We make robot tooling and sell it through dealers and line builders, who fit it themselves.
They ask us for a heavy-duty tool changer, a robot half and a tool half, so that one spot-welding robot can swap guns unattended.

1. Volume: 200 sets a year.
2. Payload 500 kg. Static bending moment and torque: 3,500 Nm each.
3. Robots and guns both follow ISO 9409-1-160-6-M10: six M10 on a 160 mm circle, 100 mm centring, 10 mm dowel. The tool half offers guns the robot's own flange.
4. Coupled, at most 145 mm from flange to flange and 32 kg with all services. Only cables may reach beyond 360 mm from the flange axis.
5. A gun returns to within 0.05 mm on the flange axis. Any tool half works on any robot half.
6. Supplies: plant air at 0.6 MPa, peaks of 0.7, by 8 mm tube; 24 V DC, 2 A; fieldbus.
7. Loss of air or power must never drop a gun. Release only with the gun in its stand, or with none on.
8. Pass to the gun: welding supply, two lines and earth, 460 V, 150 A; servo power, 630 V, 20 A, and resolver; fieldbus, 24 V and four sensor circuits; cooling water out and back, 7 bar, G1/2 hoses. Offer air for guns that need it.
9. When parted, water shuts off on both sides, and welding contacts on the robot are out of a finger's reach.
10. Tell at least six guns apart.
11. Our stands locate a gun by a 28 mm pin, 150 mm from its axis, carry its weight on pads, and hold a coded actuator for a safety switch.
12. Weld spatter, splashed water, strong magnetic fields, 5 to 45 °C; one million changes. Worn locating parts on the robot are replaced there, with hand tools.
13. Anything that projects stands a 150 N push by hand.

We turn, mill, grind, bend sheet, assemble and test in house. Suppliers cast, forge, mould, extrude, heat-treat, plate, wind springs, cut rubber and make circuit boards.

# The design

**What a 500 kg gun does to the joint**

The gun weighs 500 × 9.81 = 4.9 kN, but bending governs. The coupling face is 191 mm across, so a moment of 3,500 Nm tips the tool about an edge 95.5 mm from the axis. Stopping it takes 3,500 / 0.0955 = 36.6 kN on the axis.

**37 kN from plant air**

A piston pulling directly at 0.6 MPa would need a bore of 279 mm, more than the whole 225 mm plate. I take a 100 mm bore and multiply its force with a wedge. The piston gives 7,854 mm² × 0.6 = 4.7 kN. A cam with a 7 degree cone pushes balls outward, under 45 degree seats in the tool half: 4.7 / tan 7° = 38 kN of clamp before friction. With friction I estimate 25 kN, still to be tested.

A 2 degree cone would multiply more. But I want 0.49 mm of radial reserve for wear, which costs 4 mm of stroke at 7 degrees and 14 mm at 2. Height is short, so 7 degrees stays, in a stroke of 17 mm.

Nine 16 mm balls carry 38 / 9 = 4.2 kN each along the axis. Their ways leave 7.0 mm of steel between them at the 67 mm cam bore; twelve balls would leave 1.2 mm. Each ball runs in a hollow track of 10 mm radius, because a plain cone would touch it on a much smaller patch. Contact pressure in the track is estimated at 3.5 GPa, where 60 HRC bears about 4.2. The cam is therefore hardened O1, the ball holder hardened 420 stainless and the race hardened 100Cr6. Two pins keep the tracks in front of the balls. Five M10 bolts take the pull into the cylinder, 38 / 5 = 7.6 kN each.

**When the air or the power goes**

Above the locking cone the cam has a 2.5 mm land that slopes back by 2 degrees. If pressure is lost, the balls settle there and cannot push the cam down, and a spring under the piston pushes it up. The price is slack: the cam may first fall 3.5 mm, and 3.5 × tan 7° lets the joint open by about 0.4 mm.

The lock valve is open at rest and the unlock valve closed, so a dead supply means locked. Release needs both valves energised. Each has its own driver, which needs the robot's request and that valve's own channel from the stand switch or a tool switch. Unlocking acts on the ring round the 44 mm rod: 3.8 kN, less about 0.55 kN of spring.

**Finding the tool, then locating it**

If long pins did the precise locating, heat would jam them: a robot half 15 K warmer grows 77 × 15 × 0.000023 = 0.027 mm at the pins. So I split the jobs. Three 18 mm guide pins, 35 mm high with 0.1 mm of play a side, find the tool and hold it square. Three 23 mm cones, 12 mm high with 0.015 mm a side, locate it at the end of the stroke.

In round bushes the cones would jam, as the seats of two plates may differ by 0.025 mm. So each cone bush is ground twice, 0.1 mm toward the axis and 0.1 mm away from it, and pressed in with its relief along that line, for which it still needs a mark. The cones then hold the tool only round the axis, and it shifts and twists to suit all three. That shift is up to 0.029 mm along a bush's relief, so with heat and the seats a cone needs 0.029 + 0.027 + 0.025 = 0.081 mm there. A guide pin needs √((0.029 + 0.027)² + 0.008²) + 0.025 = 0.082 mm a side, and has 0.09 once its bush is pressed in, not counting the spigots' play in their seats.

Torque puts 3,500 / (3 × 0.077) = 15.2 kN on each cone, or 99 MPa of shear in its 14 mm spigot. The 25 degree flanks turn that into 3 × 15.2 × tan 25° = 21 kN that parts the halves, which the clamp must also hold. Pins and cones screw in from the face, by flats and a key socket, so they are changed on the robot.

**Services beside the lock, not under it**

Stacking the 56 mm deep service housings on both plates would add 112 mm to the 129 mm between flanges. They go round the rim instead, hanging beside the cylinder and the ring. Both plates have three ledges with eight M6 threads each on a 208 mm circle, so a line builder can leave out a module. Ring dowels round the foot screws line each module up with its mate.

The control box and bus block hang under a bent bracket of 4.76 mm stainless sheet. Its far corner is 319 mm from the axis. A 150 N push on the deck's far edge, 182 mm beyond the outermost coding-switch hole, gives 27.4 Nm / 202 mm³ = 135 MPa.

**Water, welding current and signals**

Each water line has a spring-closed acetal valve in both halves. The nose enters the outer of two rubber rings before it meets either valve, and then opens both valves by 11 mm.

The welding pins are 8 mm brass: 150 A / 50 mm² = 3 A/mm². Their sockets lie 7 mm below the face, behind an insulating lip with 10.5 mm holes, and the earth pin is 3 mm longer, so it mates first. The welding housings are phenolic laminate.

Signal and servo pins sit in carriers that float 0.45 mm. A collar centres each carrier in the opposite well before the pins meet. The valve block also carries a self-closing air coupling.

Three inductive switches read screw heads on the tool half: eight codes. Two more report a tool in place, one for each release channel. All five are immune to weld fields.

**Two hundred sets**

At this volume I avoid moulds and dies. The plates and cylinder are turned and milled from 7075. The cylinder holds 0.97 litres of metal: 2.7 kg in aluminium and 7.6 kg in steel. That difference alone would use up nearly all of the mass margin. Module housings are milled from 6061 flat bar or laminate, with pockets that have cutter radii. Gaskets, link bars and the box lid are cut from sheet. Balls, solenoid valves, switches, contact inserts, connectors, glands and O-rings are bought.

**Cables**

No cable crosses the joint or the axis. Leads from the far side run round the cylinder under clips. The switch leads enter the control box by four glands, with a tie bar near them. The heavy cables leave the modules radially.

**Assembly and service**

Spring and piston go into the cylinder. Four long screws catch their threads before the spring is squeezed, and draw the ball holder down. The balls go in from inside, then the cam and its cap. The body follows, then the holder bolts, pins and cones. Modules are built and wired on the bench and bolted on from outside, so one can be changed without opening the lock.

**Check against the brief**

1. Volume, 200 sets: met by processes that need no moulds or dies; not costed.
2. Payload: 4.9 kN against an estimated 25 kN of clamp; to be tested. Bending: missed, since with 25 kN the tool tips about the face's edge near 2.4 kNm, or 1.9 kNm with the gun's weight hanging on it. Torque: missed with the gun hanging, since 21 kN from the cones plus its 4.9 kN exceeds 25 kN. This is the joint's main weakness. It needs at least 36.6 + 4.9 = 41.5 kN after friction, so a piston of about 100 × √(41.5 / 25) = 129 mm, with balls and tracks to match. That leaves no room for the holder bolts on their 125 mm circle: the ball holder must be fastened another way, and mass will rise.
3. Flanges: met. The tool side repeats centring, dowel and bolt circle, with six M10 threads 20 mm deep from the back; with plain holes, a gun without threads would need nuts. A gun with M10 threads of its own must have them drilled out to 11 mm.
4. Height 129 of 145 mm and reach 319 of 360 mm: met as drawn. Mass 27 of 32 kg: met by estimate, to be weighed. Height and mass must be checked again with the larger piston.
5. Return: met when new. As the tool can shift and twist together, its axis wanders 4/3 × 0.03 = 0.04 mm; with 0.02 mm of play a side it would be 0.053 mm. A low bush seat adds up to 0.005 mm a side, but pressing in takes at least 0.01 × 0.039 / 0.06 = 0.0065 mm. Interchange: missed at the limits, and to be tested. The relieved bushes have 0.1 mm for the 0.081 mm that differing seats and a warm robot half ask for. But pressing in takes up to 0.01 mm of the cones' play a side, and the height of a bush's seat up to 0.01 × tan 25° = 0.005 mm, so at the limits hardly any is left. The spigots' play in their H7 seats, up to 0.014 mm a side, comes on top: a seat is then off by 0.039 mm, and a cone needs 0.045 + 0.027 + 0.039 = 0.111 mm. So the spigots must fit closer, or the bushes' relief and the guide pins' play must grow.
6. Air: met, by an 8 mm fitting rated 10 bar for peaks of 7. 24 V: met, as valves, eight switches and bus block draw 0.2 + 0.12 + 0.13 = 0.45 A of the 2 A. Fieldbus: met, by its own inlet.
7. Holding and release: to be tested. The layout stays locked without air or power, with the 0.4 mm of slack.
8. Services: met in the layout. The servo contacts are rated 630 V and 20 A, the welding sockets' bands 150 A. Air is offered at the robot half only, so a gun that needs it must carry its own air module, and the four sensor circuits must share the tool's two signal cables. Contact heating, and water flow through the 69 mm² ring round the poppet, to be tested; creepage over the laminate at 460 V to be worked out.
9. Shut-off: to be tested for leakage. Finger reach: missed. A standard test finger tapers, from about 8 mm wide at 4 mm behind its tip to 12 mm at 20 mm. So a 10.5 mm hole stops it only at 4 + 16 × 2.5 / 4 = 14 mm, and the sockets lie at 7 mm. The holes must be narrower or the sockets deeper still, with pins to match, and be tested with a standard finger.
10. Tool codes: met, eight for the six asked.
11. Stand: met, with a 29 mm hole for the 28 mm pin at 150 mm and a coded switch.
12. Spatter, sealing, temperature and one million changes: to be tested, spatter above all on the foam seals and switch faces, which lie bare when parted. Magnetic fields: missed, and to be tested. The tool switches and the coding switches are rated for them, but not the stand switch or the two magnetic ones that read the piston. Those three must be immune too, or a false "locked" or "in the stand" could drop a gun. Still to be worked out are a way to read the piston that a weld field can't mimic, and an immune stand switch that suits the stands' coded actuators. Replacement on the robot: met, with a 15 mm spanner and a 6 mm key.
13. Hand push: met for a push down on the bracket's far edge. At its worst corner, 84 mm off the neck's middle, a twist of 12.6 Nm / 404 mm³ = 31 MPa raises the 135 to √(135² + 3 × 31²) = 145 MPa, where 304 stainless yields at about 210; other directions and projections to be tested.

**Not yet drawn**

The model below still lacks the stronger lock of point 2, the cone bushes' marks, the new fits of point 5, the welding sockets out of a finger's reach of point 9 and the three immune switches of point 12. All of them must be worked out and drawn before release.

design.py (build123d, millimetres) builds the pieces and their assembly, and ends with product, the parts list, where each made piece names the folder of its shop programs. Its other words: bodies: what moves as one, the first standing still; joins: how the copies of a body hold; joints: a tree, each at 0 in the pose drawn; after: joints that move first; loose: taken away before the rest moves; stops: copies that meet at the end of a range; followers: pushed along until they touch; springs: their two ends; cables: drawn only; order: each copy with the way it comes from, and how far; show: about six seconds of the product at work; stands: false if it is held, hung or bolted down; mounted: what a wall, door or bench holds; pushed: stays until it is moved on; bends: pressed aside as the other moves; part_of: the larger machine; yearly: how many are made in a year; spec: the ratings, loads, sizes and flows of such a product; turn: leaves its place by turning; drives: what moves each axis; tools: tool points with their payload; tolerances: datums, sizes and fits that matter, by piece. Part 1 of 4:

FILE: design.py
"""Heavy-duty ball-lock robot tool changer: the master with its seven modules, and the tool half lying beside it."""
import math
from typing import NamedTuple

from build123d import *

# Pieces of a half have z = 0 in its coupling face; pieces of a module have z = 0 in the module's face and x pointing away from the axis.
FACE, TOOL_FACE, TOOL_X = 101, 61, -810  # heights of the two coupling faces, and where the tool half lies
LIFT = 70  # the robot's straight approach

# Outline that both halves share
PLATE_D, FACE_D, FLAT, LUG_W, LUG_R, LUG_CORNER = 225, 191, 108, 62, 6.5, 0.5
LEDGES, FLATS = (90, 210, 330), (30, 150, 270)
STATION_R, STATION_PITCH, STATIONS = 104, 10.3, 8  # M6 holes of a ledge
INNER_PCD, OUTER_PCD, BOLT_ANGLES, BOLT_SEAT = 125, 160, range(0, 360, 60), 11  # both halves mount by the outer circle, ISO 9409-1-160-6-M10
PIN_R = 77  # guide pins stand before the ledges, cones before the flats

# Master body and cylinder
BODY_T, BODY_LEDGE, STEP_D, FLANGE_D = 36, 24, 128, 140
CYLINDER_D, BORE_D, BORE_FLOOR, BACK = 184, 100, -80, -86
BORE_LEAD = (1.2, 3)  # wider than the piston's seal before it is squeezed
PILOT_D, PILOT_H, DOWEL_ANGLE = 100, 6, 270  # centring spigot and dowel of ISO 9409-1-160-6-M10
TIE_R, TIE_ANGLES, TIE_SEAT, DOWEL_ANGLES = 82, (105, 225, 345), 12, (75, 255)
DOWEL_D, DOWEL_DEPTH, DOWEL_SLOT, DOWEL_LEAD = 8, 11, 10, 0.4  # the body takes one dowel in a hole, and the other in a slot that points at it
BOX_ANGLE, VALVE_ANGLE, PARK_ANGLE = FLATS
AIR_Z, AIR_WAYS = -30, ((76, 11, BORE_FLOOR + 2), (73, 27, -45))  # lock and unlock passages: their risers, and their heights in the bore
CYLINDER_FLAT, SWITCH_TIP = 89, 57  # seats of the piston switches
TOOL_SWITCHES, TOOL_SWITCH_HOLE, TOOL_SWITCH_SUNK, SWITCH_L, LUG_HOLE = ((101, 4), (101, -12)), 8.5, 0.4, 50, (101, -4)  # one switch for each channel of the interlock
CLIP_ANGLES, CLIP_Z, CLIPPED_Z, CLIP_T = (90, 315), -80, (-64.5, -68, -71.5), 1.5  # up to three cables run round the cylinder under each clip
PIN_D, PIN_H, CONE_D, CONE_H, CONE_ANGLE, SPIGOT_D, SPIGOT_H = 18, 35, 23, 12, 25, 14, 8
PIN_STUD, PIN_STUD_L, PIN_FLATS, PIN_FLATS_H, CONE_KEY = 10, 16, 15, 6, 6  # pins and cones screw in from the face, and are changed on the robot
ROOT, ROOT_RADIUS = 0.5, 0.762  # fill the turned and the milled inside corners of hardened pieces
SPIGOT_PLAY, SEAT_PLAY, CONE_PLAY, PIN_PLAY, BUSH_PRESS = 0.02, 0.005, 0.015, 0.1, 0.06  # a side, but the press on the diameter; it closes a bush by 0.01 a side at most
CONE_RELIEF = 0.1  # of a cone bush, toward the axis and away from it: room for heat and for the scatter of the seats
SEAT_POSITION, SEAT_HEIGHT = 0.025, 0.02  # held on the seats of pins, cones and bushes, so that any tool half fits any master

# Lock
BOSS_D, BOSS_H, CAM_BORE, CAM_FLOOR, HOLDER_END = 90, 34, 67, -18, -44
HOLDER_SUNK = 0.2  # the tool bears on the body's wide face, and the body on the cylinder: neither on the holder
BODY_STEP = BOLT_SEAT - HOLDER_SUNK
HOLDER_SCREW_R, HOLDER_SCREW_ANGLES = 57, (45, 135, 225, 315)
*HOLDER_BOLTS, HOLDER_DOWEL_ANGLE = BOLT_ANGLES  # on the inner circle five bolts carry the lock's force into the cylinder
CLOCK_PLAY, DOWEL_PRESS = 0.2, 0.03  # on the diameter: round a pin that only clocks a hardened piece, and where it is pressed into aluminium
BALLS, BALL_D, BALL_Z, BALL_HOLE, BALL_MOUTH, BALL_LIP = 9, 16, 15, 16.2, 15.5, 43.4
VENT_ANGLE, VENT_Z = 90, -14.5  # lets the room under the cam breathe
STROKE, ROD_D, ROD_TOP, PISTON_T, PAD_D, PAD_H = 17, 44, 6, 15, 56, 2
WEDGED, LOCK_GIVE = 4, 0.2  # stroke left for wear under full force; a ball's play in its way and the give of its three contacts
CAM_R, LOCK_CONE, LOCK_L, SAFETY_CONE, SAFETY_L, LEAD_CONE, LEAD_L = CAM_BORE / 2 - 0.05, 7, 7.5, 2, 2.5, 35, 4
LOCK_Z, TRACK_R, TRACK_DEPTH = BALL_Z - 1, 10, 0.35  # each ball runs in a hollow track: 3.5 GPa at 38 kN of clamp force, where 60 HRC bears 4.2
PISTON_PIN, PISTON_PIN_IN, ROD_PIN = (0, -40), 10, (14, 0)  # two pins keep the tracks before the balls, and take the cam screw's torque
CAM_TOP, CAM_SCREW_SEAT = LOCK_Z + LOCK_L + SAFETY_L + LEAD_L, 12
BALL_TRAVEL, BALL_SPARE = 4.35, 0.25  # with no tool on, the cam stops before the balls reach their lips
CAP_D, CAP_RIM, CAP_SPIGOT, CAP_SUNK, CAP_PCD, CAP_TURN = 58, 1.5, 55, 3.5, 44, 8
CAP_FLOOR = CAM_TOP - CAP_SUNK - 0.2
SPRING_BORE, SPRING_TOP, SPRING_SUNK = 36, -26, 2
PISTON_TOP, PISTON_PLAY, MAGNET_D = HOLDER_END - PAD_H, 0.15, 93.7  # rod and cam guide the piston: only its seal touches the bore
SEAL_Z, MAGNET_Z, ROD_SEAL_Z, HOLDER_SEAL_Z = PISTON_TOP - 4.5, PISTON_TOP - 11, -35, HOLDER_END + 3.2
PISTON_SWITCHES = ((-12, MAGNET_Z - WEDGED), (12, MAGNET_Z - STROKE))  # locked and unlocked; a piston that runs on to its stop is neither
LOCK_SPRING = dict(wire=4, outer=35, active_coils=5.5, free_length=73.5, fitted_length=SPRING_TOP - BORE_FLOOR + SPRING_SUNK)  # keeps the cam up without air

# Tool ring
HUB_D, HUB_H = 200, 8  # the back repeats the robot's flange, ISO 9409-1-160-6-M10: a 200 h8 hub with a 100 H7 recess
RING_RIM = BOSS_H + 1  # the boss ends short of the tool's spigot
RING_T = RING_RIM + HUB_H
RING_LEDGE, RACE_D, RACE_BORE, RACE_STEP = 9, 103, 90.2, 16
RACE_SUNK = 0.2  # the tool's flange bears on the ring's hub, not on the race
RACE_T = RING_T - RACE_SUNK
RACE_SCREW_R, RACE_SCREW_TURN, RACE_SCREW_SEAT, RACE_DOWEL = 60, 19, 11, (63, 41)  # the race is clocked by a dowel and screwed on from the back
SEAT_R, SEAT_CIRCLE = 10, 39.3  # one scallop for each ball; the stroke left for wear also takes up what hardening moves
BUSH_D, BUSH_L, RECESS_D, RECESS_W = 27, 14, 18, 24
PULLER_D = 17  # a puller grips in this recess, and draws a worn cone bush out of its blind seat
BUSH_TAIL_D, GUIDE_BUSH_L, TAIL_HOLE = 22, 30, 23  # the long guide bushes hold the tool square against the water valves' springs
# The parking bracket locates the tool on the stand's pin; the gun's weight rests on the stand's own pads.
PARK_W, PARK_LEG, PARK_END, PARK_T, PARK_HOLE, PARK_HOLE_D = 62, 14, 177, 14, 150, 29
PARK_TOP, PARK_ROOT, PARK_BACK, PARK_FILLET = 5, -1, -32, 6.5
PARK_SCREWS, PARK_TAPS = ((-20, -23), (20, -23)), [(x, 23) for x in (132, 143, 156, 167)]
SEGMENT_T, SEGMENT_R, SEGMENT_ENDS, SEGMENT_SCREWS = 5, 132, (47.5, 78), (-3.5, -1.5)

# Modules: where they stand, and the foot that all share
MODULE_Z, TOOL_MODULE_Z, MODULE_H, FOOT_T, ROOT_R, HEEL_R = -8, 7, 56, 16, 96.5, 113.5
SIGNAL_ANGLE = LEDGES[0] + 0.5 * STATION_PITCH
WATER_ANGLES = (LEDGES[1] - 2 * STATION_PITCH, LEDGES[1])
SERVO_ANGLE, WELD_ANGLE = LEDGES[2] - 2.5 * STATION_PITCH, LEDGES[2] + STATION_PITCH
LOCATOR_D, LOCATOR_L = 10, 5  # ring dowels round the foot screws set each module in line with its mate

# Signal and servo modules
WEDGE_HALF, WEDGE_W, WEDGE_END, GASKET_T, END_T, MID_Z = 14.5, 97, 220, 1, 6.5, -MODULE_H / 2
WELL_X, WELL_L, WELL_W, WELL_END_R, WELL_DEPTH, FIELD_Y, FIELD_D, CARRIER_SCREW_X = 145, 64, 42, 16.5, 14, 15, 24, 13
CARRIER_T, COLLAR_H, COLLAR_WALL, WELL_LEAD = 5, 9.5, 2.2, 0.6
CARRIER_PLAY, INSERT_PLAY, COLLAR_PLAY, CARRIER_FLOAT = 0.03, 0.025, 0.05, 0.45  # a side: the pin carrier floats, and its collar centres it in the master's well
SHOULDER_D, SHOULDER_L = 4, 6  # of the pin carrier's screws
FACE_SEAL_T, FACE_SEAL_W = 1.5, 3  # coupled, the modules' faces stand 1 apart and squeeze these foam rings by a third
INSERT_FLANGE, INSERT_KEY = 2, 4.5
ROOM_W, ROOM_H, ROOM_R, ROOM_DEPTH, DUCT_Z = 76, 40, 8.5, 46, -34
END_SCREWS = [(y, MID_Z + z) for y in (-43.5, 43.5) for z in (-20, 20)]
SIGNAL_GLANDS, SERVO_GLANDS = (-12.5, 12.5), (-29, 0, 29)
SIDE_X, SIDE_L, SIDE_W, SIDE_H, SIDE_PITCH, SIDE_WIRE_X, SIDE_SCREWS = 198, 28, 22, 44, 22, 212, (203, 215)
SIDE_PLAY = 0.15  # a side: the signal module's end plate goes in between the side blocks
WIRE_SLEEVE_D, WIRE_FLANGE_D, WIRE_SLEEVE_IN, SIDE_SEAT = 8, 11, 9.5, 8  # rubber sleeves line and seal the wire holes
SHIELD_SCREWS = ((191, -12), (201, -25), (211, -38))
SIDE_PLUG_X, EARTH_LUG_T = 205.5, 1.6  # spare cable entries of the servo housings
PLATE_X = WEDGE_END + 0.85 * GASKET_T  # the gasket is squeezed by 15 %

# Weld module
WELD_HALF, WELD_W, WELD_END, WELD_COVER_T, WELD_FLOOR, WELD_AXIS = 20.3, 122, 195, 6, -51, -31
CONTACT_X, CONTACT_PITCH, CONTACT_D, WELD_PIN_D, WELD_PIN_H, EARTH_PIN_H = 142.5, 26, 12, 8, 18, 21
CONTACT_TOP, LIP_HOLE = -7, 10.5  # the sockets lie behind the insulator's lip, but not yet out of a standard finger's reach: it passes 14 mm into such a hole
SLOT_L, SLOT_W, ISLAND_L, ISLAND_W, INSULATOR_L, INSULATOR_W = 84, 34, 77, 27, 90, 39
CONTACT_SEAT, INSULATOR_BACK, RETAINER_BACK, CONTACT_COLLAR, CONTACT_FLOAT = -18, -21, -25, 18, 0.5  # the pins' collars float between insulator and retainer
CONTACT_NECK, LUG_Z, STUD_KEY = 15, RETAINER_BACK - 0.1, 4  # nut and conical washer clamp the lug on the contact's neck, not on the laminate
CONICAL_WASHER = {6: (6.4, 14, 1.5), 8: (8.4, 18, 2)}  # DIN 6796: bore, rim and thickness, drawn pressed flat
WELD_GASKET_T, WELD_GASKET_SET = 2, 1.75  # free and squeezed
WELD_TOP, WELD_PLATE_X = -WELD_COVER_T - WELD_GASKET_SET, WELD_END + WELD_GASKET_SET
FOOT_FLANGE_D, FOOT_FLANGE_T, FOOT_SLEEVE_L = 14, 1.5, 5.5  # the foot sleeves' flanges hold the housing down; their ends stay 0.25 off the ring dowels
WELD_COVER_SCREWS = [(118, 0), *[(x, s * y) for x, y in ((116, 35), (157, 52), (174, 53)) for s in (-1, 1)]]
RIB_X, RIB_PITCH, RIB_CELL, RIB_DEPTH, RIBS = 188.5, 12, 8.5, 4, 8  # the cells between the ribs have a cutter's round corners
ROOT_CELL_R = 115  # two more cells, between the foot screws
WELD_PLATE_W, WELD_PLATE_H, SHROUD_T, HOOD_W, HOOD_H, HOOD_END, HOOD_WALL, HOOD_KEY_Y, GLAND_PLATE_T = 114, 46, 10, 86, 36, 239, 5, -13, 15
LATCH_Y, LATCH_Z, LATCH_W, LATCH_H, LATCH_END = 49, -35, 12, 10, 217  # lugs beside the hood take the two M5 locking screws of the dress pack's plug
WELD_END_SCREWS = [(y, WELD_AXIS + z) for y in (-52, 52) for z in (-17, 13)]
PLUG_SEAT_D, PLUG_PRESS, PLUG_TAIL_D, PLUG_PIN_L, PLUG_EARTH_L = 12, 0.08, 11.8, 34, 39
LINK_X, LINK_W, LINK_T = 178, 15, 3.04  # bolted copper bars join the sockets to the plug's pins
WELD_GLAND_PITCH, CHANNEL_W, CHANNEL_END, LUG_FAN, LUG_T = 37, 20, 178, 14, 2.5

# Water modules
WATER_HALF, WATER_TOP, WATER_KNEE, WATER_END, WATER_TIP_W, WATER_X = 10.1, -6, 172, 184, 32, 153
WATER_FLOOR, WATER_PORT_Z, COUPLING_SHANK, COUPLING_THREAD, COUPLING_END = -41, -32, 34, 33, -19
SHANK_SEAT, SHANK_LEAD = 5.4, 1.3  # the lead-in's mouth is wider than the shank's seal before it is squeezed
PORT_FACE_D, PORT_FACE_SUNK, PORT_THREAD = 34, 1.5, 15  # ISO 1179-1 port G1/2
NOSE_D, NOSE_H, SEAT_D, SEAT_L, NOSE_BORE, NOSE_HEX, SOCKET_HEX, SLIDE_PLAY = 27, 14, 19, 4, 23, 36, 38, 0.04
HEX_TOP, SOCKET_RIM_D, SOCKET_TOP, STEM_TOP = -2, 36, 2.5, -2  # the nose is sealed in the socket's rim before it meets stem and sleeve
VALVE_LIFT = NOSE_H + MODULE_Z + TOOL_MODULE_Z + STEM_TOP
STEM_D, STEM_HEX, STEM_KEY, STEM_THREAD, SLEEVE_BORE = 10, 10, 3, 7.5, 24
STEM_HEAD_D = SEAT_D - 1  # passes the nose's seat with room to spare
POPPET_SEAT, SLEEVE_SEAT = NOSE_H - SEAT_L - 2, STEM_TOP - 6.5
POPPET_PLAY, POPPET_SPARE = 0.1, 0.6  # a side of its head, and beyond its lift: acetal grows in warm water
BORE_RAMP, SLEEVE_RAMP = (0.4, 1.2), (0.5, 1.5)  # the valves close over their rings on lead-ins of 18 degrees
SOCKET_PLAY, SLEEVE_PLAY, SOCKET_CORD, SOCKET_SEALS = 0.4, 0.1, 2.5, (-0.2, -4.4)  # the nose floats in two thick rings; the inner one also seals the shut sleeve
SOCKET_SQUEEZES = (0.22, 0.15)  # the outer ring follows the nose's float; the inner one lets the spring push the sleeve through
# Both springs close their valve without pressure, with twice the drag of its seals or more.
POPPET_SPRING = dict(wire=1.8, outer=17, active_coils=8, free_length=62, fitted_length=POPPET_SEAT - WATER_FLOOR)
SLEEVE_SPRING = dict(wire=2.3, outer=23.5, active_coils=5.5, free_length=53, fitted_length=SLEEVE_SEAT - WATER_FLOOR)

# Valve module, with z = 0 in the coupling face
BLOCK_TOP, BLOCK_BACK, BLOCK_ROOT_W, BLOCK_W, BLOCK_KNEE, BLOCK_END = -8, -54, 66, 92, 134, 163
AIR_COUPLING, SILENCERS, BLOCK_SCREWS, BLOCK_SCREW_SEAT = (130, -25), ((136, 10), (144, 28)), ((-9, -22), (19, -15)), 8
BLOCK_PLUGS = ((147, -3), (137, 0))  # spare threads, plugged
PORT_PITCH, GALLERY_X, SUPPLY, VALVE_SCREW_Z, VALVE_L = 8, 141, (136, -25), 14, 28
COVER_T, COVER_R, COVER_X, COVER_END, COVER_DROP, COVER_NOTCH, COVER_SCREWS = 1.52, 1.6, 154, 200, 43, (18, 8), ((158.5, -40), (158.5, 40))
COVER_W = BLOCK_W + 2 * (COVER_T + COVER_R)

# Bracket and control box, with z = 0 in the coupling face
SHEET_T, SHEET_R, SPACER_T, WEB_X, NECK_Y, BRACKET_TOP = 4.76, 6, 11, 128, (33, 95), 45
DECK_X, DECK_END, DECK_Y, ARM_END, ARM_Y, LIP_END, EAR_X = 178, 298, (-20, 113), 237, -114, 15, (163, 174)
BRACKET_STATIONS, CODE_R, CODE_ANGLES, CODE_HOLE, CODE_L, EARTH_SCREW = (-3.5, -2.5, -1.5), 124, (51.2, 61.5, 71.8), 8.4, 36, (111.5, 59.1)
CODE_Z = 0.6  # brings the coding switches within their assured range of the targets' domed heads
FOOT_Z = SPACER_T - BODY_LEDGE
DECK_Z = BRACKET_TOP - SHEET_T
BOX_X, BOX_Y, BOX_BACK, BOX_WALL, BOX_ROOF, LID_T = (180, DECK_END - SHEET_T), (-19, 112), -12, 5, 4, 1.9
BOX_EDGE = SHEET_R + 0.5  # rebate that clears the lip's bend
BOX_SCREWS, LIP_SCREWS, BUS_SCREWS = ((210, 106), (266, 106)), ((10, 24), (84, 24)), ((208, -93), (208, -104))
BOX_GLANDS, BOX_GLAND_Z = (4, 34, 59, 84), 7
FOAM_W, FOAM_T, FOAM_SEAT = 2.5, 2, 1.4  # the lid lands on the rim, and squeezes its gasket by 30 %
BAR_SCREWS, BAR_T, TIE_SLOT = ((168, 44), (168, 84)), 8, 2
LID_SCREWS = [(x, y) for x in (BOX_X[0] + 5.5, BOX_X[1] - 5.5) for y in (BOX_Y[0] + 5.5, BOX_Y[1] - 5.5)]
INLETS, TRAY = ((137, 16), (157, 18)), ((148, -30), (184, -38))
BOARD_L, BOARD_W, BOARD_T, BOARD_AT, BOARD_POST, BOARD_INSET, BOARD_R = 80, 96, 1.6, (236.5, 43.5), 8, 5.5, 3
BOARD_HOLES = [(sx * (BOARD_L / 2 - BOARD_INSET), sy * (BOARD_W / 2 - BOARD_INSET)) for sx in (-1, 1) for sy in (-1, 1)]
BOARD_SOCKETS = (214, 230, 246)  # a row of three behind each gland
BOARD_Z = DECK_Z - BOX_ROOF - BOARD_POST
BUS_X, BUS_Y, BUS_H, BUS_PLUGS, BUS_PORTS = (179, 236), (-109, -22), 30, ((-80, 22), (-45, 22)), (28, 20)
BUS_PORT_H, BUS_PLUG_H, BUS_PLUG_ARM = 4, 20, 26  # the angled plug of the board's cable stands clear of the lid's tray

# Stand switch, in the frame of the parking flat
ARM_X, ARM_SIDES, ARM_T, STAND_STATIONS, STAND_SCREWS = (99, 176), (-117, -80), 6, (1.5, 2.5), ((129, -112), (129, -85))
STAND_X, STAND_H, STAND_PLUG = 106, 18, (113, -98)

# Standard threads and screws
PITCH = {3: 0.5, 4: 0.7, 5: 0.8, 6: 1, 8: 1.25, 10: 1.5}
CLEARANCE = {3: 3.4, 4: 4.5, 5: 5.5, 6: 6.6, 8: 9, 10: 11}
COUNTERBORE = {3: 6, 4: 8, 5: 9.5, 6: 11, 8: 14, 10: 18}
CAP_HEAD = {3: (5.5, 2.5), 4: (7, 3), 5: (8.5, 4), 6: (10, 5), 8: (13, 6), 10: (16, 8)}  # head, key
BUTTON_HEAD = {3: (5.7, 1.65, 2), 4: (7.6, 2.2, 2.5), 5: (9.5, 2.75, 3), 6: (10.5, 3.3, 4)}  # head, height, key
G14, G12 = (13.157, 1.337), (20.955, 1.814)  # ISO 228 ports G1/4 and G1/2
DRILL_POINT = 140
SEAL_DEPTH = 1.15  # of the seat of a face seal with a 1.5 cord
SEAL_LEAD = 18  # angle of the lead-in for a radial seal, ISO 3601-2
SUNK_HEAD = 8.96  # ISO 10642 M4


# ---------------------------------------------------------------- places and holes

def tan(angle):
    return math.tan(math.radians(angle))


def polar(r, angle):
    return r * math.cos(math.radians(angle)), r * math.sin(math.radians(angle))


def ring(r, angles):
    return [polar(r, a) for a in angles]


def spun(points, angle):
    """Points of a module's frame, seen in the plate's."""
    c, s = polar(1, angle)
    return [(p[0] * c - p[1] * s, p[0] * s + p[1] * c) for p in points]


def stations(count, middle=0):
    return ring(STATION_R, [middle + (k - (count - 1) / 2) * STATION_PITCH for k in range(count)])


def ledge_stations(ledge, steps, frame=0):
    return ring(STATION_R, [ledge + k * STATION_PITCH - frame for k in steps])


def on_top(z, points):
    return [Pos(x, y, z) for x, y in points]


def on_back(z, points):
    return [Pos(x, y, z) * Rot(180, 0, 0) for x, y in points]


def on_end(x, points, angle=0, way=1):
    return [Rot(0, 0, angle) * Pos(x, y, z) * Rot(0, 90 * way, 0) for y, z in points]


def on_side(y, points):
    return [Pos(x, y, z) * Rot(-math.copysign(90, y), 0, 0) for x, z in points]


def end_plane(x):
    return Plane.YZ.offset(x)


class Cut(NamedTuple):
    """One tool's share of a hole: drill, flat (flat bottom), pocket (milled), dish (milled, with a round root), seat (bored), lead (a seal's lead-in to d), ream, tap or sink."""
    how: str
    d: float
    depth: float
    pitch: float = 0


def plain(d, depth):
    return (Cut("drill", d, depth),)


def flat(d, depth):
    return (Cut("flat", d, depth),)


def dished(m, depth):
    """A counterbore in a hardened piece: the head bears inside its round root."""
    return (Cut("dish", max(COUNTERBORE[m], CAP_HEAD[m][0] + 1.6), depth),)


def clear(m, thickness, seat=0):
    return plain(CLEARANCE[m], thickness + 0.5) + (flat(COUNTERBORE[m], seat) if seat else ())


def tapped(m, length, pitch=None, drilled=None):
    pitch = pitch or PITCH[m]
    core = round(m - pitch, 1) if m - pitch < 13 else round(2 * (m - pitch)) / 2
    return plain(core, drilled or length + 2.5 * pitch) + (Cut("tap", m, length, pitch),)


def tapped_through(m, thickness, pitch=None):
    return tapped(m, thickness + 2 * (pitch or PITCH[m]), pitch, thickness + 1)


def reamed(d, depth, tight=0):
    return plain(d - 0.2 if d <= 13 else d - 0.5, depth + 1) + (Cut("ream", d - tight, depth), Cut("sink", d + 0.8, 0))


def section(points):
    """The half section of a round piece, as (radius, height)."""
    return Plane.XZ * Face(Wire.make_polygon(points))


def bore(table):
    """Cuts a hole table, rows of (name, cuts, places), into the piece being built."""
    for _, cuts, places in table:
        for cut in cuts:
            r = cut.d / 2
            tip = {"drill": r / tan(DRILL_POINT / 2), "sink": r}.get(cut.how, 0)
            mouth = r + (cut.depth * tan(SEAL_LEAD) if cut.how == "lead" else 0)
            outline = [(0, 0), (mouth, 0), *([(r, -cut.depth)] if cut.depth else []), (0, -cut.depth - tip)]
            half = section(outline)
            if cut.how == "dish":
                half = half.fillet_2d(ROOT_RADIUS, half.vertices().sort_by_distance((r, 0, -cut.depth))[:1])
            with Locations(*places):
                add(Solid.revolve(half, 360, Axis.Z), mode=Mode.SUBTRACT)


def groove(r, floor, z, width):
    """A seal groove about height z, in a profile that runs upward."""
    return [(r, z - width / 2), (floor, z - width / 2), (floor, z + width / 2), (r, z + width / 2)]


def rooted_groove(r, floor, z, width):
    """The same in a hardened piece, with both corners filled."""
    wall, low, high = floor + math.copysign(ROOT, r - floor), *about(z, width)
    return [(r, low), (wall, low), (floor, low + ROOT), (floor, high - ROOT), (wall, high), (r, high)]


def root(r, z, way=1):
    """The filled corner between a shoulder at z and a spigot that stands up from it, or down; from below upward."""
    return [(r + ROOT, z), (r, z + way * ROOT)][::way]


def corners_near(sketch, points):
    return [sketch.vertices().sort_by_distance((x, y, 0))[0] for x, y in points]


def both_sides(half):
    """An outline that is symmetric about x, from its +y half."""
    return [(x, -y) for x, y in half] + half[::-1]


def turned(profile):
    with BuildPart() as piece:
        revolve(section(profile), Axis.Z)
    return piece.part


def spring_tube(spring):
    r, h = spring["outer"] / 2, spring["fitted_length"]
    return turned([(r - spring["wire"], 0), (r, 0), (r, h), (r - spring["wire"], h)])


def hexagon(across):
    with BuildSketch() as outline:
        RegularPolygon(across / 2, 6, major_radius=False)
    return outline.sketch


def rectangle(xs, ys, r=0):
    with BuildSketch() as outline:
        with Locations((sum(xs) / 2, sum(ys) / 2)):
            RectangleRounded(xs[1] - xs[0], ys[1] - ys[0], r) if r else Rectangle(xs[1] - xs[0], ys[1] - ys[0])
    return outline.sketch


def about(middle, size):
    return middle - size / 2, middle + size / 2


def disc(r):
    with BuildSketch() as outline:
        Circle(r)
    return outline.sketch


def layer(sketch, low, high, mode=Mode.ADD):
    """Extrudes a sketch between two heights of the piece being built."""
    extrude(Plane.XY.offset(low) * sketch, high - low, dir=(0, 0, 1), mode=mode)


def slab(sketch, near, far, mode=Mode.ADD):
    """Extrudes a sketch of (y, z) between two places along x."""
    extrude(end_plane(near) * sketch, far - near, dir=(1, 0, 0), mode=mode)


# ---------------------------------------------------------------- master body, cylinder and pins

def plate_outline():
    with BuildSketch() as outline:
        Circle(PLATE_D / 2)
        RegularPolygon(FLAT, 3, major_radius=False, rotation=90, mode=Mode.INTERSECT)
    return outline.sketch


def beyond_flat():
    return Rot(0, 0, FLATS[0]) * rectangle((FLAT, PLATE_D), about(0, PLATE_D))


def face_outline():
    """The raised coupling face, with a lug out to each flat."""
    with BuildSketch() as outline:
        Circle(FACE_D / 2)
        with PolarLocations(FACE_D / 2, 3, FLATS[0]):
            Rectangle(2 * (FLAT - FACE_D / 2), LUG_W)
        fillet([v for v in outline.vertices() if math.hypot(v.X, v.Y) < FACE_D / 2 + 0.1 and abs(v.Y) > 1], LUG_R)
        fillet([v for v in outline.vertices() if math.hypot(v.X, v.Y) > FLAT], LUG_CORNER)
    return outline.sketch


def all_stations():
    return [p for ledge in LEDGES for p in stations(STATIONS, ledge)]


LOCATOR_SEAT = (Cut("seat", LOCATOR_D, LOCATOR_L / 2), Cut("sink", LOCATOR_D + 0.6, 0))
LOCATOR_SOCKET = (Cut("seat", LOCATOR_D, LOCATOR_L / 2 + 0.3), Cut("sink", LOCATOR_D + 0.6, 0))
WEDGE_LOCATORS, WELD_LOCATORS, WATER_LOCATORS = stations(3)[::2], stations(4), stations(2)


def locators(mirrored=False):
    feet = [(SIGNAL_ANGLE, WEDGE_LOCATORS), (SERVO_ANGLE, WEDGE_LOCATORS), (WELD_ANGLE, WELD_LOCATORS), *[(angle, WATER_LOCATORS) for angle in WATER_ANGLES]]
    return [p for angle, points in feet for p in spun(points, 180 - angle if mirrored else angle)]


def plate_profile(thickness, rim, bore_d, step, hub=()):
    r, f = bore_d / 2, FLANGE_D / 2
    return [(f + 1, -thickness), *hub, (PLATE_D / 2 - 1, -rim), (PLATE_D / 2, 1 - rim), (PLATE_D / 2, 0), (r + 0.4, 0), (r, -0.4),
            (r, 0.6 - step), (r + 0.6, -step), (f, -step), (f, 1 - thickness)]


def master_body_profile():
    return plate_profile(BODY_T, BODY_T, STEP_D, BODY_STEP)


PINS, PIN_THREAD_END = ring(PIN_R, LEDGES + FLATS), -SPIGOT_H - PIN_STUD_L - 3


def master_body_holes():
    return [
        ("outer bolt circle", clear(10, BODY_T, BOLT_SEAT), on_top(0, ring(OUTER_PCD / 2, BOLT_ANGLES))),
        ("inner bolt circle", flat(COUNTERBORE[10], BOLT_SEAT + 0.5), on_top(0, ring(INNER_PCD / 2, BOLT_ANGLES))),
        ("pin seats", tapped(PIN_STUD, -PIN_THREAD_END, drilled=BODY_T + 0.5) + (Cut("seat", SPIGOT_D, SPIGOT_H + 0.4), Cut("sink", SPIGOT_D + 1.4, 0)), on_top(0, PINS)),
        ("module stations", tapped_through(6, BODY_T - BODY_LEDGE), on_back(-BODY_T, all_stations())),
        ("ring dowels", LOCATOR_SEAT, on_top(-BODY_LEDGE, locators())),
        ("tool switches", plain(TOOL_SWITCH_HOLE, 20), on_top(0, spun(TOOL_SWITCHES, PARK_ANGLE))),
        ("tool switches", tapped(8, 19, 1), on_back(-BODY_T, spun(TOOL_SWITCHES, PARK_ANGLE))),
        ("hole between the switches", plain(3, 4), on_top(0, spun([LUG_HOLE], PARK_ANGLE))),
        ("cylinder screws", tapped(6, 15), on_back(-BODY_T, ring(TIE_R, TIE_ANGLES))),
        ("dowel", reamed(DOWEL_D, DOWEL_DEPTH), on_back(-BODY_T, ring(TIE_R, DOWEL_ANGLES[:1]))),
        ("air risers", plain(4, BODY_T + AIR_Z + 2), on_back(-BODY_T, RISERS)),
        *[("air passage", plain(5, FLAT - x + 1), on_end(FLAT, [(y, AIR_Z)], VALVE_ANGLE)) for x, y, _ in AIR_WAYS],
        ("valve block screws", tapped(5, 11), on_end(FLAT, BLOCK_SCREWS, VALVE_ANGLE)),
    ]


def dowel_slot():
    """Its flanks take the torque, and its length the scatter of the dowels' distance."""
    with BuildSketch() as outline:
        with PolarLocations(TIE_R, 1, DOWEL_ANGLES[1]):
            SlotOverall(DOWEL_SLOT, DOWEL_D)
    return outline.sketch


def make_master_body():
    with BuildPart() as body:
        revolve(section(master_body_profile()), Axis.Z)
        layer(plate_outline(), -BODY_T, 0, Mode.INTERSECT)
        layer(disc(PLATE_D) - face_outline(), -BODY_LEDGE, 0, Mode.SUBTRACT)
        layer(dowel_slot(), -BODY_T, DOWEL_DEPTH - BODY_T, Mode.SUBTRACT)
        chamfer(body.edges(Select.LAST).group_by(Axis.Z)[0], DOWEL_LEAD)
        bore(master_body_holes())
    return body.part


def cylinder_profile():
    r, b, pilot, top, end = CYLINDER_D / 2, BORE_D / 2, PILOT_D / 2 - SPIGOT_PLAY, -BODY_T, BACK - PILOT_H
    return [(0, end), (pilot - 1, end), (pilot, end + 1), (pilot, BACK), (r - 1, BACK), (r, BACK + 1), (r, top - 0.5), (r - 0.5, top), (b + BORE_LEAD[0], top), (b, top - BORE_LEAD[1]),
            (b, BORE_FLOOR), (SPRING_BORE / 2, BORE_FLOOR), (SPRING_BORE / 2, BORE_FLOOR - SPRING_SUNK), (0, BORE_FLOOR - SPRING_SUNK)]


PLUG_R = CYLINDER_D / 2 - 3.5
PLUG_ANGLES = [round(VALVE_ANGLE + math.degrees(math.atan2(y, x)), 1) for x, y, _ in AIR_WAYS]
AIR_PLUGS = [on_end(PLUG_R, [(0, z)], angle)[0] for (_, _, z), angle in zip(AIR_WAYS, PLUG_ANGLES)]
CLIPS = [on_end(CYLINDER_D / 2, [(0, CLIP_Z)], angle)[0] for angle in CLIP_ANGLES]
RISERS = spun(AIR_WAYS, VALVE_ANGLE)
HOLDER_DOWEL = [polar(INNER_PCD / 2, HOLDER_DOWEL_ANGLE)]
SEAL_SEAT = flat(8, SEAL_DEPTH)  # takes an O-ring 5 x 1.5


def cylinder_holes():
    height, rows = -BODY_T - BACK, []
    for (_, _, z), riser, plug in zip(AIR_WAYS, RISERS, AIR_PLUGS):
        rows += [("air riser and its seal", plain(5.5, -BODY_T - z + 0.8) + SEAL_SEAT, on_top(-BODY_T, [riser])),
                 ("spot face", flat(11, CYLINDER_D / 2 - PLUG_R), [plug * Pos(0, 0, CYLINDER_D / 2 - PLUG_R)]),
                 ("air passage and its plug", tapped(6, 7.5, drilled=PLUG_R - BORE_D / 2 + 0.5), [plug])]
    return rows + [
        ("outer bolt circle", clear(10, height), on_top(-BODY_T, ring(OUTER_PCD / 2, BOLT_ANGLES))),
        ("holder bolts", tapped(10, 28), on_top(-BODY_T, ring(INNER_PCD / 2, HOLDER_BOLTS))),
        ("holder dowel", reamed(10, 15, DOWEL_PRESS), on_top(-BODY_T, HOLDER_DOWEL)),
        ("holder screws", tapped(6, 23), on_top(-BODY_T, ring(HOLDER_SCREW_R, HOLDER_SCREW_ANGLES))),
        ("dowels", reamed(DOWEL_D, 10, DOWEL_PRESS), on_top(-BODY_T, ring(TIE_R, DOWEL_ANGLES))),
        ("body screws", clear(6, height, TIE_SEAT), on_back(BACK, ring(TIE_R, TIE_ANGLES))),
        ("robot dowel", reamed(10, 12), on_back(BACK, [polar(OUTER_PCD / 2, DOWEL_ANGLE)])),
        *[("cable clip", tapped(4, 9), [place]) for place in CLIPS],
        ("switch seats", flat(16, CYLINDER_D / 2 - CYLINDER_FLAT + 1), on_end(CYLINDER_D / 2 + 1, PISTON_SWITCHES, BOX_ANGLE)),
        ("piston switches", plain(8.5, 18) + tapped(8, CYLINDER_FLAT - SWITCH_TIP + 2, 1, CYLINDER_FLAT - SWITCH_TIP + 3.6), on_end(CYLINDER_FLAT, PISTON_SWITCHES, BOX_ANGLE)),
    ]


def make_cylinder():
    with BuildPart() as cylinder:
        revolve(section(cylinder_profile()), Axis.Z)
        bore(cylinder_holes())
    return cylinder.part


def spigot_profile():
    """The stud, its relief, and the ground spigot that locates the piece."""
    r, stud, end = SPIGOT_D / 2 - SEAT_PLAY, PIN_STUD / 2, -SPIGOT_H - PIN_STUD_L
    return [(0, end), (stud - 1, end), (stud, end + 1), *rooted_groove(stud, stud - 1, -SPIGOT_H - 1.25, 2.5)[:5], (r - 0.5, -SPIGOT_H), (r, 0.5 - SPIGOT_H), *root(r, 0, -1)]


def guide_pin_profile():
    r = PIN_D / 2 - PIN_PLAY
    return spigot_profile() + [(r, 0), (r, PIN_H - 4), (r - 2, PIN_H), (0, PIN_H)]


def pin_flats():
    return rectangle(about(0, PIN_FLATS), about(0, 2 * PIN_D))


def make_guide_pin():
    with BuildPart() as pin:
        revolve(section(guide_pin_profile()), Axis.Z)
        layer(disc(PIN_D / 2 + 1) - pin_flats(), PIN_H - PIN_FLATS_H, PIN_H, Mode.SUBTRACT)
    return pin.part


def cone_profile():
    r = CONE_D / 2 - CONE_PLAY
    return spigot_profile() + [(r, 0), (r, 1), (r - (CONE_H - 1) * tan(CONE_ANGLE), CONE_H), (0, CONE_H)]


def cone_holes():
    return [("key socket", plain(CONE_KEY + 0.1, CONE_KEY + 1.5), on_top(CONE_H, [(0, 0)]))]


def make_centring_cone():
    with BuildPart() as cone:
        revolve(section(cone_profile()), Axis.Z)
        bore(cone_holes())
        layer(hexagon(CONE_KEY), CONE_H - CONE_KEY, CONE_H, Mode.SUBTRACT)
    return cone.part


# ---------------------------------------------------------------- lock

BALL_ANGLES = [k * 360 / BALLS for k in range(BALLS)]
TRACK_CIRCLE = CAM_R - TRACK_DEPTH + TRACK_R
SNUG = WEDGED + LOCK_GIVE / tan(LOCK_CONE)  # stroke left when the balls first touch their seats


def ball_circle(lock):
    """The radius at which the locking cone holds the balls, with the piston so far below its stop."""
    return CAM_R - TRACK_DEPTH - (BALL_Z + lock - LOCK_Z) * tan(LOCK_CONE) + BALL_D / 2 / math.cos(math.radians(LOCK_CONE))


BALL_R = ball_circle(0) + 0.08


def holder_profile():
    rod, spigot, flange, step, boss, cam = ROD_D / 2, BORE_D / 2 - SPIGOT_PLAY, FLANGE_D / 2 - 0.2, STEP_D / 2 - SPIGOT_PLAY, BOSS_D / 2, CAM_BORE / 2
    return [(rod + 0.5, HOLDER_END), (spigot - 0.5, HOLDER_END), (spigot, HOLDER_END + 1), *rooted_groove(spigot, spigot - 1.58, HOLDER_SEAL_Z, 2.65), *root(spigot, -BODY_T, -1),
            (flange - 0.5, -BODY_T), (flange, 0.5 - BODY_T), (flange, -BOLT_SEAT - 0.8), (flange - 0.8, -BOLT_SEAT), *root(step, -BOLT_SEAT), (step, -HOLDER_SUNK - 0.4),
            (step - 0.4, -HOLDER_SUNK), *root(boss, -HOLDER_SUNK), (boss, BOSS_H - 6), (boss - 1.5, BOSS_H - 1), (boss - 2.5, BOSS_H), (cam + 1, BOSS_H), (cam, BOSS_H - 1),
            (cam, CAM_FLOOR + ROOT), (cam - ROOT, CAM_FLOOR), (rod + 0.5, CAM_FLOOR), (rod, CAM_FLOOR - 0.5), *rooted_groove(rod, rod + 2.45, ROD_SEAL_Z, 4.15)[::-1], (rod, HOLDER_END + 1)]


def holder_holes():
    return [
        ("inner bolt circle", clear(10, BODY_T), on_back(-BODY_T, ring(INNER_PCD / 2, HOLDER_BOLTS))),
        ("dowel", plain(10 + CLOCK_PLAY, BODY_T + 0.5), on_back(-BODY_T, HOLDER_DOWEL)),
        ("way of the piston's pin", plain(6 + CLOCK_PLAY, 30) + (Cut("sink", 7.4, 0),), on_back(HOLDER_END, [PISTON_PIN])),
        ("cylinder screws", clear(6, BODY_T), on_back(-BODY_T, ring(HOLDER_SCREW_R, HOLDER_SCREW_ANGLES))),
        ("bolt heads", dished(10, BOLT_SEAT), on_top(0, ring(INNER_PCD / 2, BOLT_ANGLES))),
        ("screw heads", dished(6, 7), on_top(0, ring(HOLDER_SCREW_R, HOLDER_SCREW_ANGLES))),
        ("vent", plain(5, (FLANGE_D - CAM_BORE) / 2 + 1), on_end(FLANGE_D / 2, [(0, VENT_Z)], VENT_ANGLE)),
        ("ball mouth", plain(15, 16) + (Cut("ream", BALL_MOUTH, 14.5),), [on_end(BOSS_D / 2, [(0, BALL_Z)], a)[0] for a in BALL_ANGLES]),
    ]


def make_ball_holder():
    with BuildPart() as holder:
        revolve(section(holder_profile()), Axis.Z)
        bore(holder_holes())
        with Locations(*[on_end(BALL_LIP, [(0, BALL_Z)], a)[0] for a in BALL_ANGLES]):  # the ways are wider than their mouths, whose lips keep the balls in
            Cylinder(BALL_HOLE / 2, BALL_LIP - CAM_BORE / 2 + 2, align=(Align.CENTER, Align.CENTER, Align.MAX), mode=Mode.SUBTRACT)
    return holder.part


def piston_profile():
    r, rod, pad, low = BORE_D / 2 - PISTON_PLAY, ROD_D / 2 - 0.03, PAD_D / 2, PISTON_TOP - PISTON_T
    return [(SPRING_BORE / 2 + 0.5, low - PAD_H), (pad, low - PAD_H), (pad, low), (r - 0.4, low), (r, low + 0.4), *groove(r, MAGNET_D / 2, MAGNET_Z, 4), *groove(r, BORE_D / 2 - 3.3, SEAL_Z, 5),
            (r, PISTON_TOP - 0.4), (r - 0.4, PISTON_TOP), (pad, PISTON_TOP), (pad, HOLDER_END), (rod, HOLDER_END), (rod, ROD_TOP - 2), (rod - 0.8, ROD_TOP), (0, ROD_TOP),
            (0, SPRING_TOP), (SPRING_BORE / 2, SPRING_TOP), (SPRING_BORE / 2, low - PAD_H + 0.5)]


def cam_screw_hole():
    return [("cam screw", tapped(10, 18), on_top(ROD_TOP, [(0, 0)]))]


def piston_holes():
    return [("piston's pin", reamed(6, PISTON_PIN_IN, DOWEL_PRESS), on_top(PISTON_TOP, [PISTON_PIN])), ("rod's pin", reamed(5, 9, DOWEL_PRESS), on_top(ROD_TOP, [ROD_PIN]))]


def make_piston():
    with BuildPart() as piston:
        revolve(section(piston_profile()), Axis.Z)
        bore(cam_screw_hole() + piston_holes())
    return piston.part


def cam_track():
    """From the skirt up: the locking cone, the reverse cone that holds without air, and the lead-in."""
    waist = CAM_R - LOCK_L * tan(LOCK_CONE)
    ridge = waist + SAFETY_L * tan(SAFETY_CONE)
    return [(CAM_R, LOCK_Z), (waist, LOCK_Z + LOCK_L), (ridge, CAM_TOP - LEAD_L), (ridge - LEAD_L * tan(LEAD_CONE), CAM_TOP)]


def ball_track():
    """The hollow that one ball runs in, about its own axis. It follows the cam's cones, and runs on through the skirt, so that the cam goes in past the balls."""
    return [(TRACK_CIRCLE + TRACK_DEPTH - r, z) for r, z in ((CAM_R, 0), *cam_track())]


def cam_profile():
    rod, recess, head, shank = ROD_D / 2, CAP_SPIGOT / 2, COUNTERBORE[10] / 2, CLEARANCE[10] / 2
    return [(rod + 0.5, 0), (CAM_R - 0.6, 0), (CAM_R, 1.5), *cam_track(), (recess, CAM_TOP), (recess, CAP_FLOOR + ROOT), (recess - ROOT, CAP_FLOOR), (head, CAP_FLOOR),
            (head, CAM_SCREW_SEAT + ROOT), (head - ROOT, CAM_SCREW_SEAT), (shank, CAM_SCREW_SEAT), (shank, ROD_TOP), (rod - ROOT, ROD_TOP), (rod, ROD_TOP - ROOT), (rod, 0.5)]


CAP_SCREWS = ring(CAP_PCD / 2, [CAP_TURN + a for a in BOLT_ANGLES])


def cam_holes():
    return [("cap screws", tapped(4, 9), on_top(CAP_FLOOR, CAP_SCREWS)), ("rod's pin", plain(5.1, 8), on_back(ROD_TOP, [ROD_PIN]))]


def make_cam():
    with BuildPart() as cam:
        revolve(section(cam_profile()), Axis.Z)
        with Locations(*ring(TRACK_CIRCLE, BALL_ANGLES)):
            add(turned([(0, 0), *ball_track(), (0, CAM_TOP)]), mode=Mode.SUBTRACT)
        bore(cam_holes())
    return cam.part


def cap_profile():
    spigot, r = CAP_SPIGOT / 2 - 0.15, CAP_D / 2
    return [(0, -CAP_SUNK), (spigot - 0.4, -CAP_SUNK), (spigot, 0.4 - CAP_SUNK), (spigot, 0), (r, 0), (r, CAP_RIM - 0.5), (r - 0.5, CAP_RIM), (0, CAP_RIM)]


def cap_holes():
    return [("screws", clear(4, CAP_RIM + CAP_SUNK) + flat(8.5, 2.5), on_top(CAP_RIM, CAP_SCREWS))]


def make_cap():
    with BuildPart() as cap:
        revolve(section(cap_profile()), Axis.Z)
        bore(cap_holes())
    return cap.part


def make_lock_spring():
    return spring_tube(LOCK_SPRING)


# ---------------------------------------------------------------- tool ring

def tool_ring_profile():
    hub = HUB_D / 2 - SPIGOT_PLAY
    return plate_profile(RING_T, RING_RIM, RACE_D, RACE_STEP, [(hub - 1, -RING_T), (hub, 1 - RING_T), (hub, -RING_RIM)])


def bolt_recess(pcd, way):
    """A counterbore that widens away from its neighbour, to take a socket."""
    with BuildSketch() as outline:
        with Locations((pcd / 2, 0)):
            Circle(RECESS_D / 2)
        with Locations((pcd / 2 + way * 3.5, 0)):
            SlotOverall(RECESS_W, RECESS_D / 2, rotation=90)
    return outline.sketch


def all_round(sketch, count=len(BOLT_ANGLES)):
    with BuildSketch() as pattern:
        with PolarLocations(0, count):
            add(sketch)
    return pattern.sketch


RACE_SCREWS = ring(RACE_SCREW_R, [RACE_SCREW_TURN + a for a in BOLT_ANGLES])


def tool_ring_holes():
    return [
        ("outer bolt circle", tapped(10, 20), on_back(-RING_T, ring(OUTER_PCD / 2, BOLT_ANGLES))),
        ("guide bush seats", plain(TAIL_HOLE, RING_T + 0.5) + (Cut("seat", BUSH_D, BUSH_L),), on_top(0, ring(PIN_R, LEDGES))),
        ("cone bush seats", (Cut("seat", BUSH_D, BUSH_L),), on_top(0, ring(PIN_R, FLATS))),
        ("module stations", tapped(6, 14, drilled=RING_RIM - RING_LEDGE + 0.5), on_top(-RING_LEDGE, all_stations())),
        ("ring dowels", LOCATOR_SEAT, on_top(-RING_LEDGE, locators(mirrored=True))),
        ("race screws", tapped(6, 11.5, drilled=13.2), on_back(-RACE_STEP, RACE_SCREWS)),
        ("race dowel", reamed(5, 9, DOWEL_PRESS), on_back(-RACE_STEP, [polar(*RACE_DOWEL)])),
        ("tool dowel", reamed(10, 12), on_back(-RING_T, [polar(OUTER_PCD / 2, DOWEL_ANGLE)])),
        ("bracket screws", tapped(8, 13.5, drilled=15.5), on_end(FLAT, PARK_SCREWS, PARK_ANGLE)),
    ]


def make_tool_ring():
    with BuildPart() as plate:
        revolve(section(tool_ring_profile()), Axis.Z)
        layer(plate_outline(), -RING_T, 0, Mode.INTERSECT)
        layer(disc(PLATE_D) - face_outline(), -RING_LEDGE, 0, Mode.SUBTRACT)
        layer(all_round(bolt_recess(INNER_PCD, -1)), -RACE_STEP - 0.5, 0, Mode.SUBTRACT)
        bore(tool_ring_holes())
    return plate.part


def race_recess():
    """The 100 H7 recess for the tool's spigot, from its floor outward."""
    r = PILOT_D / 2
    return [(r - ROOT, -RING_RIM), (r, -RING_RIM - ROOT), (r, 0.5 - RACE_T)]


def race_profile():
    r, lip, flange = RACE_BORE / 2, RACE_D / 2 - SPIGOT_PLAY, FLANGE_D / 2 - 0.2
    return [(PILOT_D / 2 + 0.5, -RACE_T), (flange - 0.5, -RACE_T), (flange, 0.5 - RACE_T), (flange, -RACE_STEP - 0.8), (flange - 0.8, -RACE_STEP), *root(lip, -RACE_STEP), (lip, -0.5), (lip - 0.5, 0),
            (r + 1.2, 0), (r, -2), (r, 0.5 - RING_RIM), (r + 0.5, -RING_RIM), *race_recess()]


SEAT_ANGLES = [180 - a for a in BALL_ANGLES]
SEAT_Z = -BALL_Z + BALL_D / 2 * math.sqrt(2) + ball_circle(SNUG) - SEAT_CIRCLE - SEAT_R  # where a seat's 45 degree flank begins


def race_holes():
    return [
        ("inner bolt circle", clear(10, RACE_T - RACE_STEP), on_back(-RACE_T, ring(INNER_PCD / 2, BOLT_ANGLES))),
        ("ring screws", clear(6, RACE_T - RACE_STEP) + dished(6, RACE_SCREW_SEAT - RACE_SUNK), on_back(-RACE_T, RACE_SCREWS)),
        ("dowel", plain(5 + CLOCK_PLAY, RACE_T - RACE_STEP + 0.5), on_back(-RACE_T, [polar(*RACE_DOWEL)])),
    ]


def race_notch():
    return Pos(*polar(PIN_R, LEDGES[0])) * disc(TAIL_HOLE / 2)


def make_race():
    with BuildPart() as race:
        revolve(section(race_profile()), Axis.Z)
        layer(all_round(race_notch(), len(LEDGES)), -RING_T, 0, Mode.SUBTRACT)
        with Locations(*on_top(0, ring(SEAT_CIRCLE, SEAT_ANGLES))):  # one seat for each ball
            add(turned([(0, -RING_T), (SEAT_R, -RING_T), (SEAT_R, SEAT_Z), (0, SEAT_Z + SEAT_R)]), mode=Mode.SUBTRACT)
        bore(race_holes())
    return race.part

def bush_outside():
    r = (BUSH_D + BUSH_PRESS) / 2
    return [(r - 0.5, -BUSH_L), (r, 1 - BUSH_L), (r, -0.1)]


def guide_bush_profile():
    r, tail = PIN_D / 2, BUSH_TAIL_D / 2
    return [(r, -GUIDE_BUSH_L), (tail - 0.5, -GUIDE_BUSH_L), (tail, 0.5 - GUIDE_BUSH_L), *root(tail, -BUSH_L, -1), *bush_outside(), (r + 2.5, -0.1), (r, -3)]


def cone_bush_profile():
    """With a plain bore, before the cone is ground."""
    start, recess = CONE_D / 2 - CONE_H * tan(CONE_ANGLE), PULLER_D / 2
    return [(start, -CONE_H), (recess - ROOT, -CONE_H), (recess, -CONE_H - ROOT), (recess, -BUSH_L), *bush_outside(), (start, -0.1)]


def make_guide_bush():
    return turned(guide_bush_profile())


def make_cone_bush():
    """Its cone is ground twice, off centre each way along x, which points at the axis: it holds the tool only round the axis."""
    r = CONE_D / 2
    cone = [(0, -CONE_H - 1), (r - CONE_H * tan(CONE_ANGLE), -CONE_H - 1), (r + 2 * tan(CONE_ANGLE), 1), (0, 1)]
    with BuildPart() as bush:
        revolve(section(cone_bush_profile()), Axis.Z)
        with Locations((-CONE_RELIEF, 0), (CONE_RELIEF, 0)):
            add(turned(cone), mode=Mode.SUBTRACT)
    return bush.part


def park_outline():
    with BuildSketch() as outline:
        add(rectangle((FLAT, PARK_END), about(0, PARK_W)))
        fillet(outline.vertices().group_by(Axis.X)[-1], 5)
    return outline.sketch


def park_section():
    """A leg against the flat, and a tongue that slopes down to the ring's face."""
    knee, under = FLAT + PARK_LEG, PARK_TOP - PARK_T
    with BuildSketch() as outline:
        Polygon((FLAT, PARK_BACK), (knee, PARK_BACK), (knee, under), (PARK_END, under), (PARK_END, PARK_TOP), (knee, PARK_TOP), (FLAT, PARK_ROOT), align=None)
        fillet(corners_near(outline, [(knee, under)]), PARK_FILLET)
    return outline.sketch


def park_holes():
    return [
        ("stand pin", (Cut("pocket", PARK_HOLE_D, PARK_T + 0.5),), on_top(PARK_TOP, [(PARK_HOLE, 0)])),
        ("dog screws", tapped_through(5, PARK_T), on_top(PARK_TOP, PARK_TAPS)),
        ("ring screws", clear(8, PARK_LEG, 5), on_end(FLAT + PARK_LEG, PARK_SCREWS)),
    ]


def make_parking_bracket():
    with BuildPart() as bracket:
        across(park_section(), *about(0, PARK_W))
        layer(park_outline(), PARK_BACK, PARK_TOP, Mode.INTERSECT)
        bore(park_holes())
    return bracket.part


def sector(inner, outer, start, end, r):
    with BuildSketch() as outline:
        Circle(outer)
        Circle(inner, mode=Mode.SUBTRACT)
        Polygon((0, 0), polar(2 * outer, start), polar(2 * outer, end), align=None, mode=Mode.INTERSECT)
        fillet(outline.vertices(), r)
    return outline.sketch


SEGMENT_STATIONS = ring(STATION_R, [180 - LEDGES[0] - k * STATION_PITCH for k in SEGMENT_SCREWS])
TARGETS = ring(CODE_R, [180 - a for a in CODE_ANGLES])


def segment_outline():
    return sector(ROOT_R, SEGMENT_R, 180 - SEGMENT_ENDS[1], 180 - SEGMENT_ENDS[0], 8) & (disc(PLATE_D) - Rot(0, 0, VALVE_ANGLE) * rectangle((0, FLAT + 0.5), about(0, LUG_W + 4)))


def segment_holes():
    return [("ring screws", clear(6, SEGMENT_T), on_top(SEGMENT_T, SEGMENT_STATIONS)), ("coding targets", tapped_through(5, SEGMENT_T), on_top(SEGMENT_T, TARGETS))]


def make_segment_plate():
    with BuildPart() as plate:
        layer(segment_outline(), 0, SEGMENT_T)
        bore(segment_holes())
    return plate.part


# ---------------------------------------------------------------- signal and servo modules

def wedge(half, width, end, root_r):
    """A module's outline: radial sides from the root's arc, parallel ones beyond the knee."""
    knee = width / 2 / tan(half)
    with BuildSketch() as outline:
        Polygon(*both_sides([polar(ROOT_R / 2, half), (knee, width / 2), (end, width / 2)]), align=None)
        Circle(ROOT_R, mode=Mode.SUBTRACT)
        fillet(corners_near(outline, ring(ROOT_R, (-half, half))), root_r)
        fillet(corners_near(outline, [(knee, -width / 2), (knee, width / 2)]), 30)
    return outline.sketch


def housing_outline():
    return wedge(WEDGE_HALF, WEDGE_W, WEDGE_END, 7)


def oval(inset=0):
    """The contact well: two end arcs joined by two flatter ones."""
    r, half, reach = WELL_END_R - inset, WELL_W / 2 - inset, WELL_L / 2 - WELL_END_R
    big = (reach ** 2 + half ** 2 - r ** 2) / (2 * (half - r))
    x, y = r * (big - half) / (big - r), reach * big / (big - r)
    with BuildSketch() as outline:
        with BuildLine():
            for s in (-1, 1):
                ThreePointArc((WELL_X + s * x, -y), (WELL_X + s * half, 0), (WELL_X + s * x, y))
                ThreePointArc((WELL_X - x, s * y), (WELL_X, s * (reach + r)), (WELL_X + x, s * y))
        make_face()
    return outline.sketch


def wiring_room():
    return rectangle(about(0, ROOM_W), about(MID_Z, ROOM_H), ROOM_R)


FIELDS = [(WELL_X, -FIELD_Y), (WELL_X, FIELD_Y)]
CARRIER_SCREWS = [(WELL_X - CARRIER_SCREW_X, 0), (WELL_X + CARRIER_SCREW_X, 0)]
SIDE_LEVELS = about(MID_Z, SIDE_PITCH)
SIDE_WALL = (WEDGE_W - ROOM_W) / 2


def wedge_holes():
    return [
        ("foot screws", clear(6, FOOT_T, 6.5), on_top(0, stations(3))),
        ("ring dowels", LOCATOR_SOCKET, on_back(-FOOT_T, WEDGE_LOCATORS)),
        ("insert tails and their seals", flat(22, -DUCT_Z - WELL_DEPTH + 8) + flat(25, SEAL_DEPTH), on_top(-WELL_DEPTH, FIELDS)),
        ("carrier screws", tapped(3, 8.5), on_top(-WELL_DEPTH, CARRIER_SCREWS)),
        ("wire ducts", plain(18, WEDGE_END - ROOM_DEPTH - WELL_X), on_end(WEDGE_END - ROOM_DEPTH, [(y, DUCT_Z) for _, y in FIELDS])),
        ("end plate screws", tapped(4, 11), on_end(WEDGE_END, END_SCREWS)),
    ]


EARTH_STUD = on_end(WEDGE_END - ROOM_DEPTH, [(0, MID_Z)])
SIDE_PLUGS = [on_side(y, [(SIDE_PLUG_X, MID_Z)])[0] for y in about(0, WEDGE_W)]


def servo_housing_holes():
    return wedge_holes() + [("earth screw", tapped(4, 8.5), EARTH_STUD), *[("spare entry", tapped_through(20, SIDE_WALL, 1.5), [place]) for place in SIDE_PLUGS]]
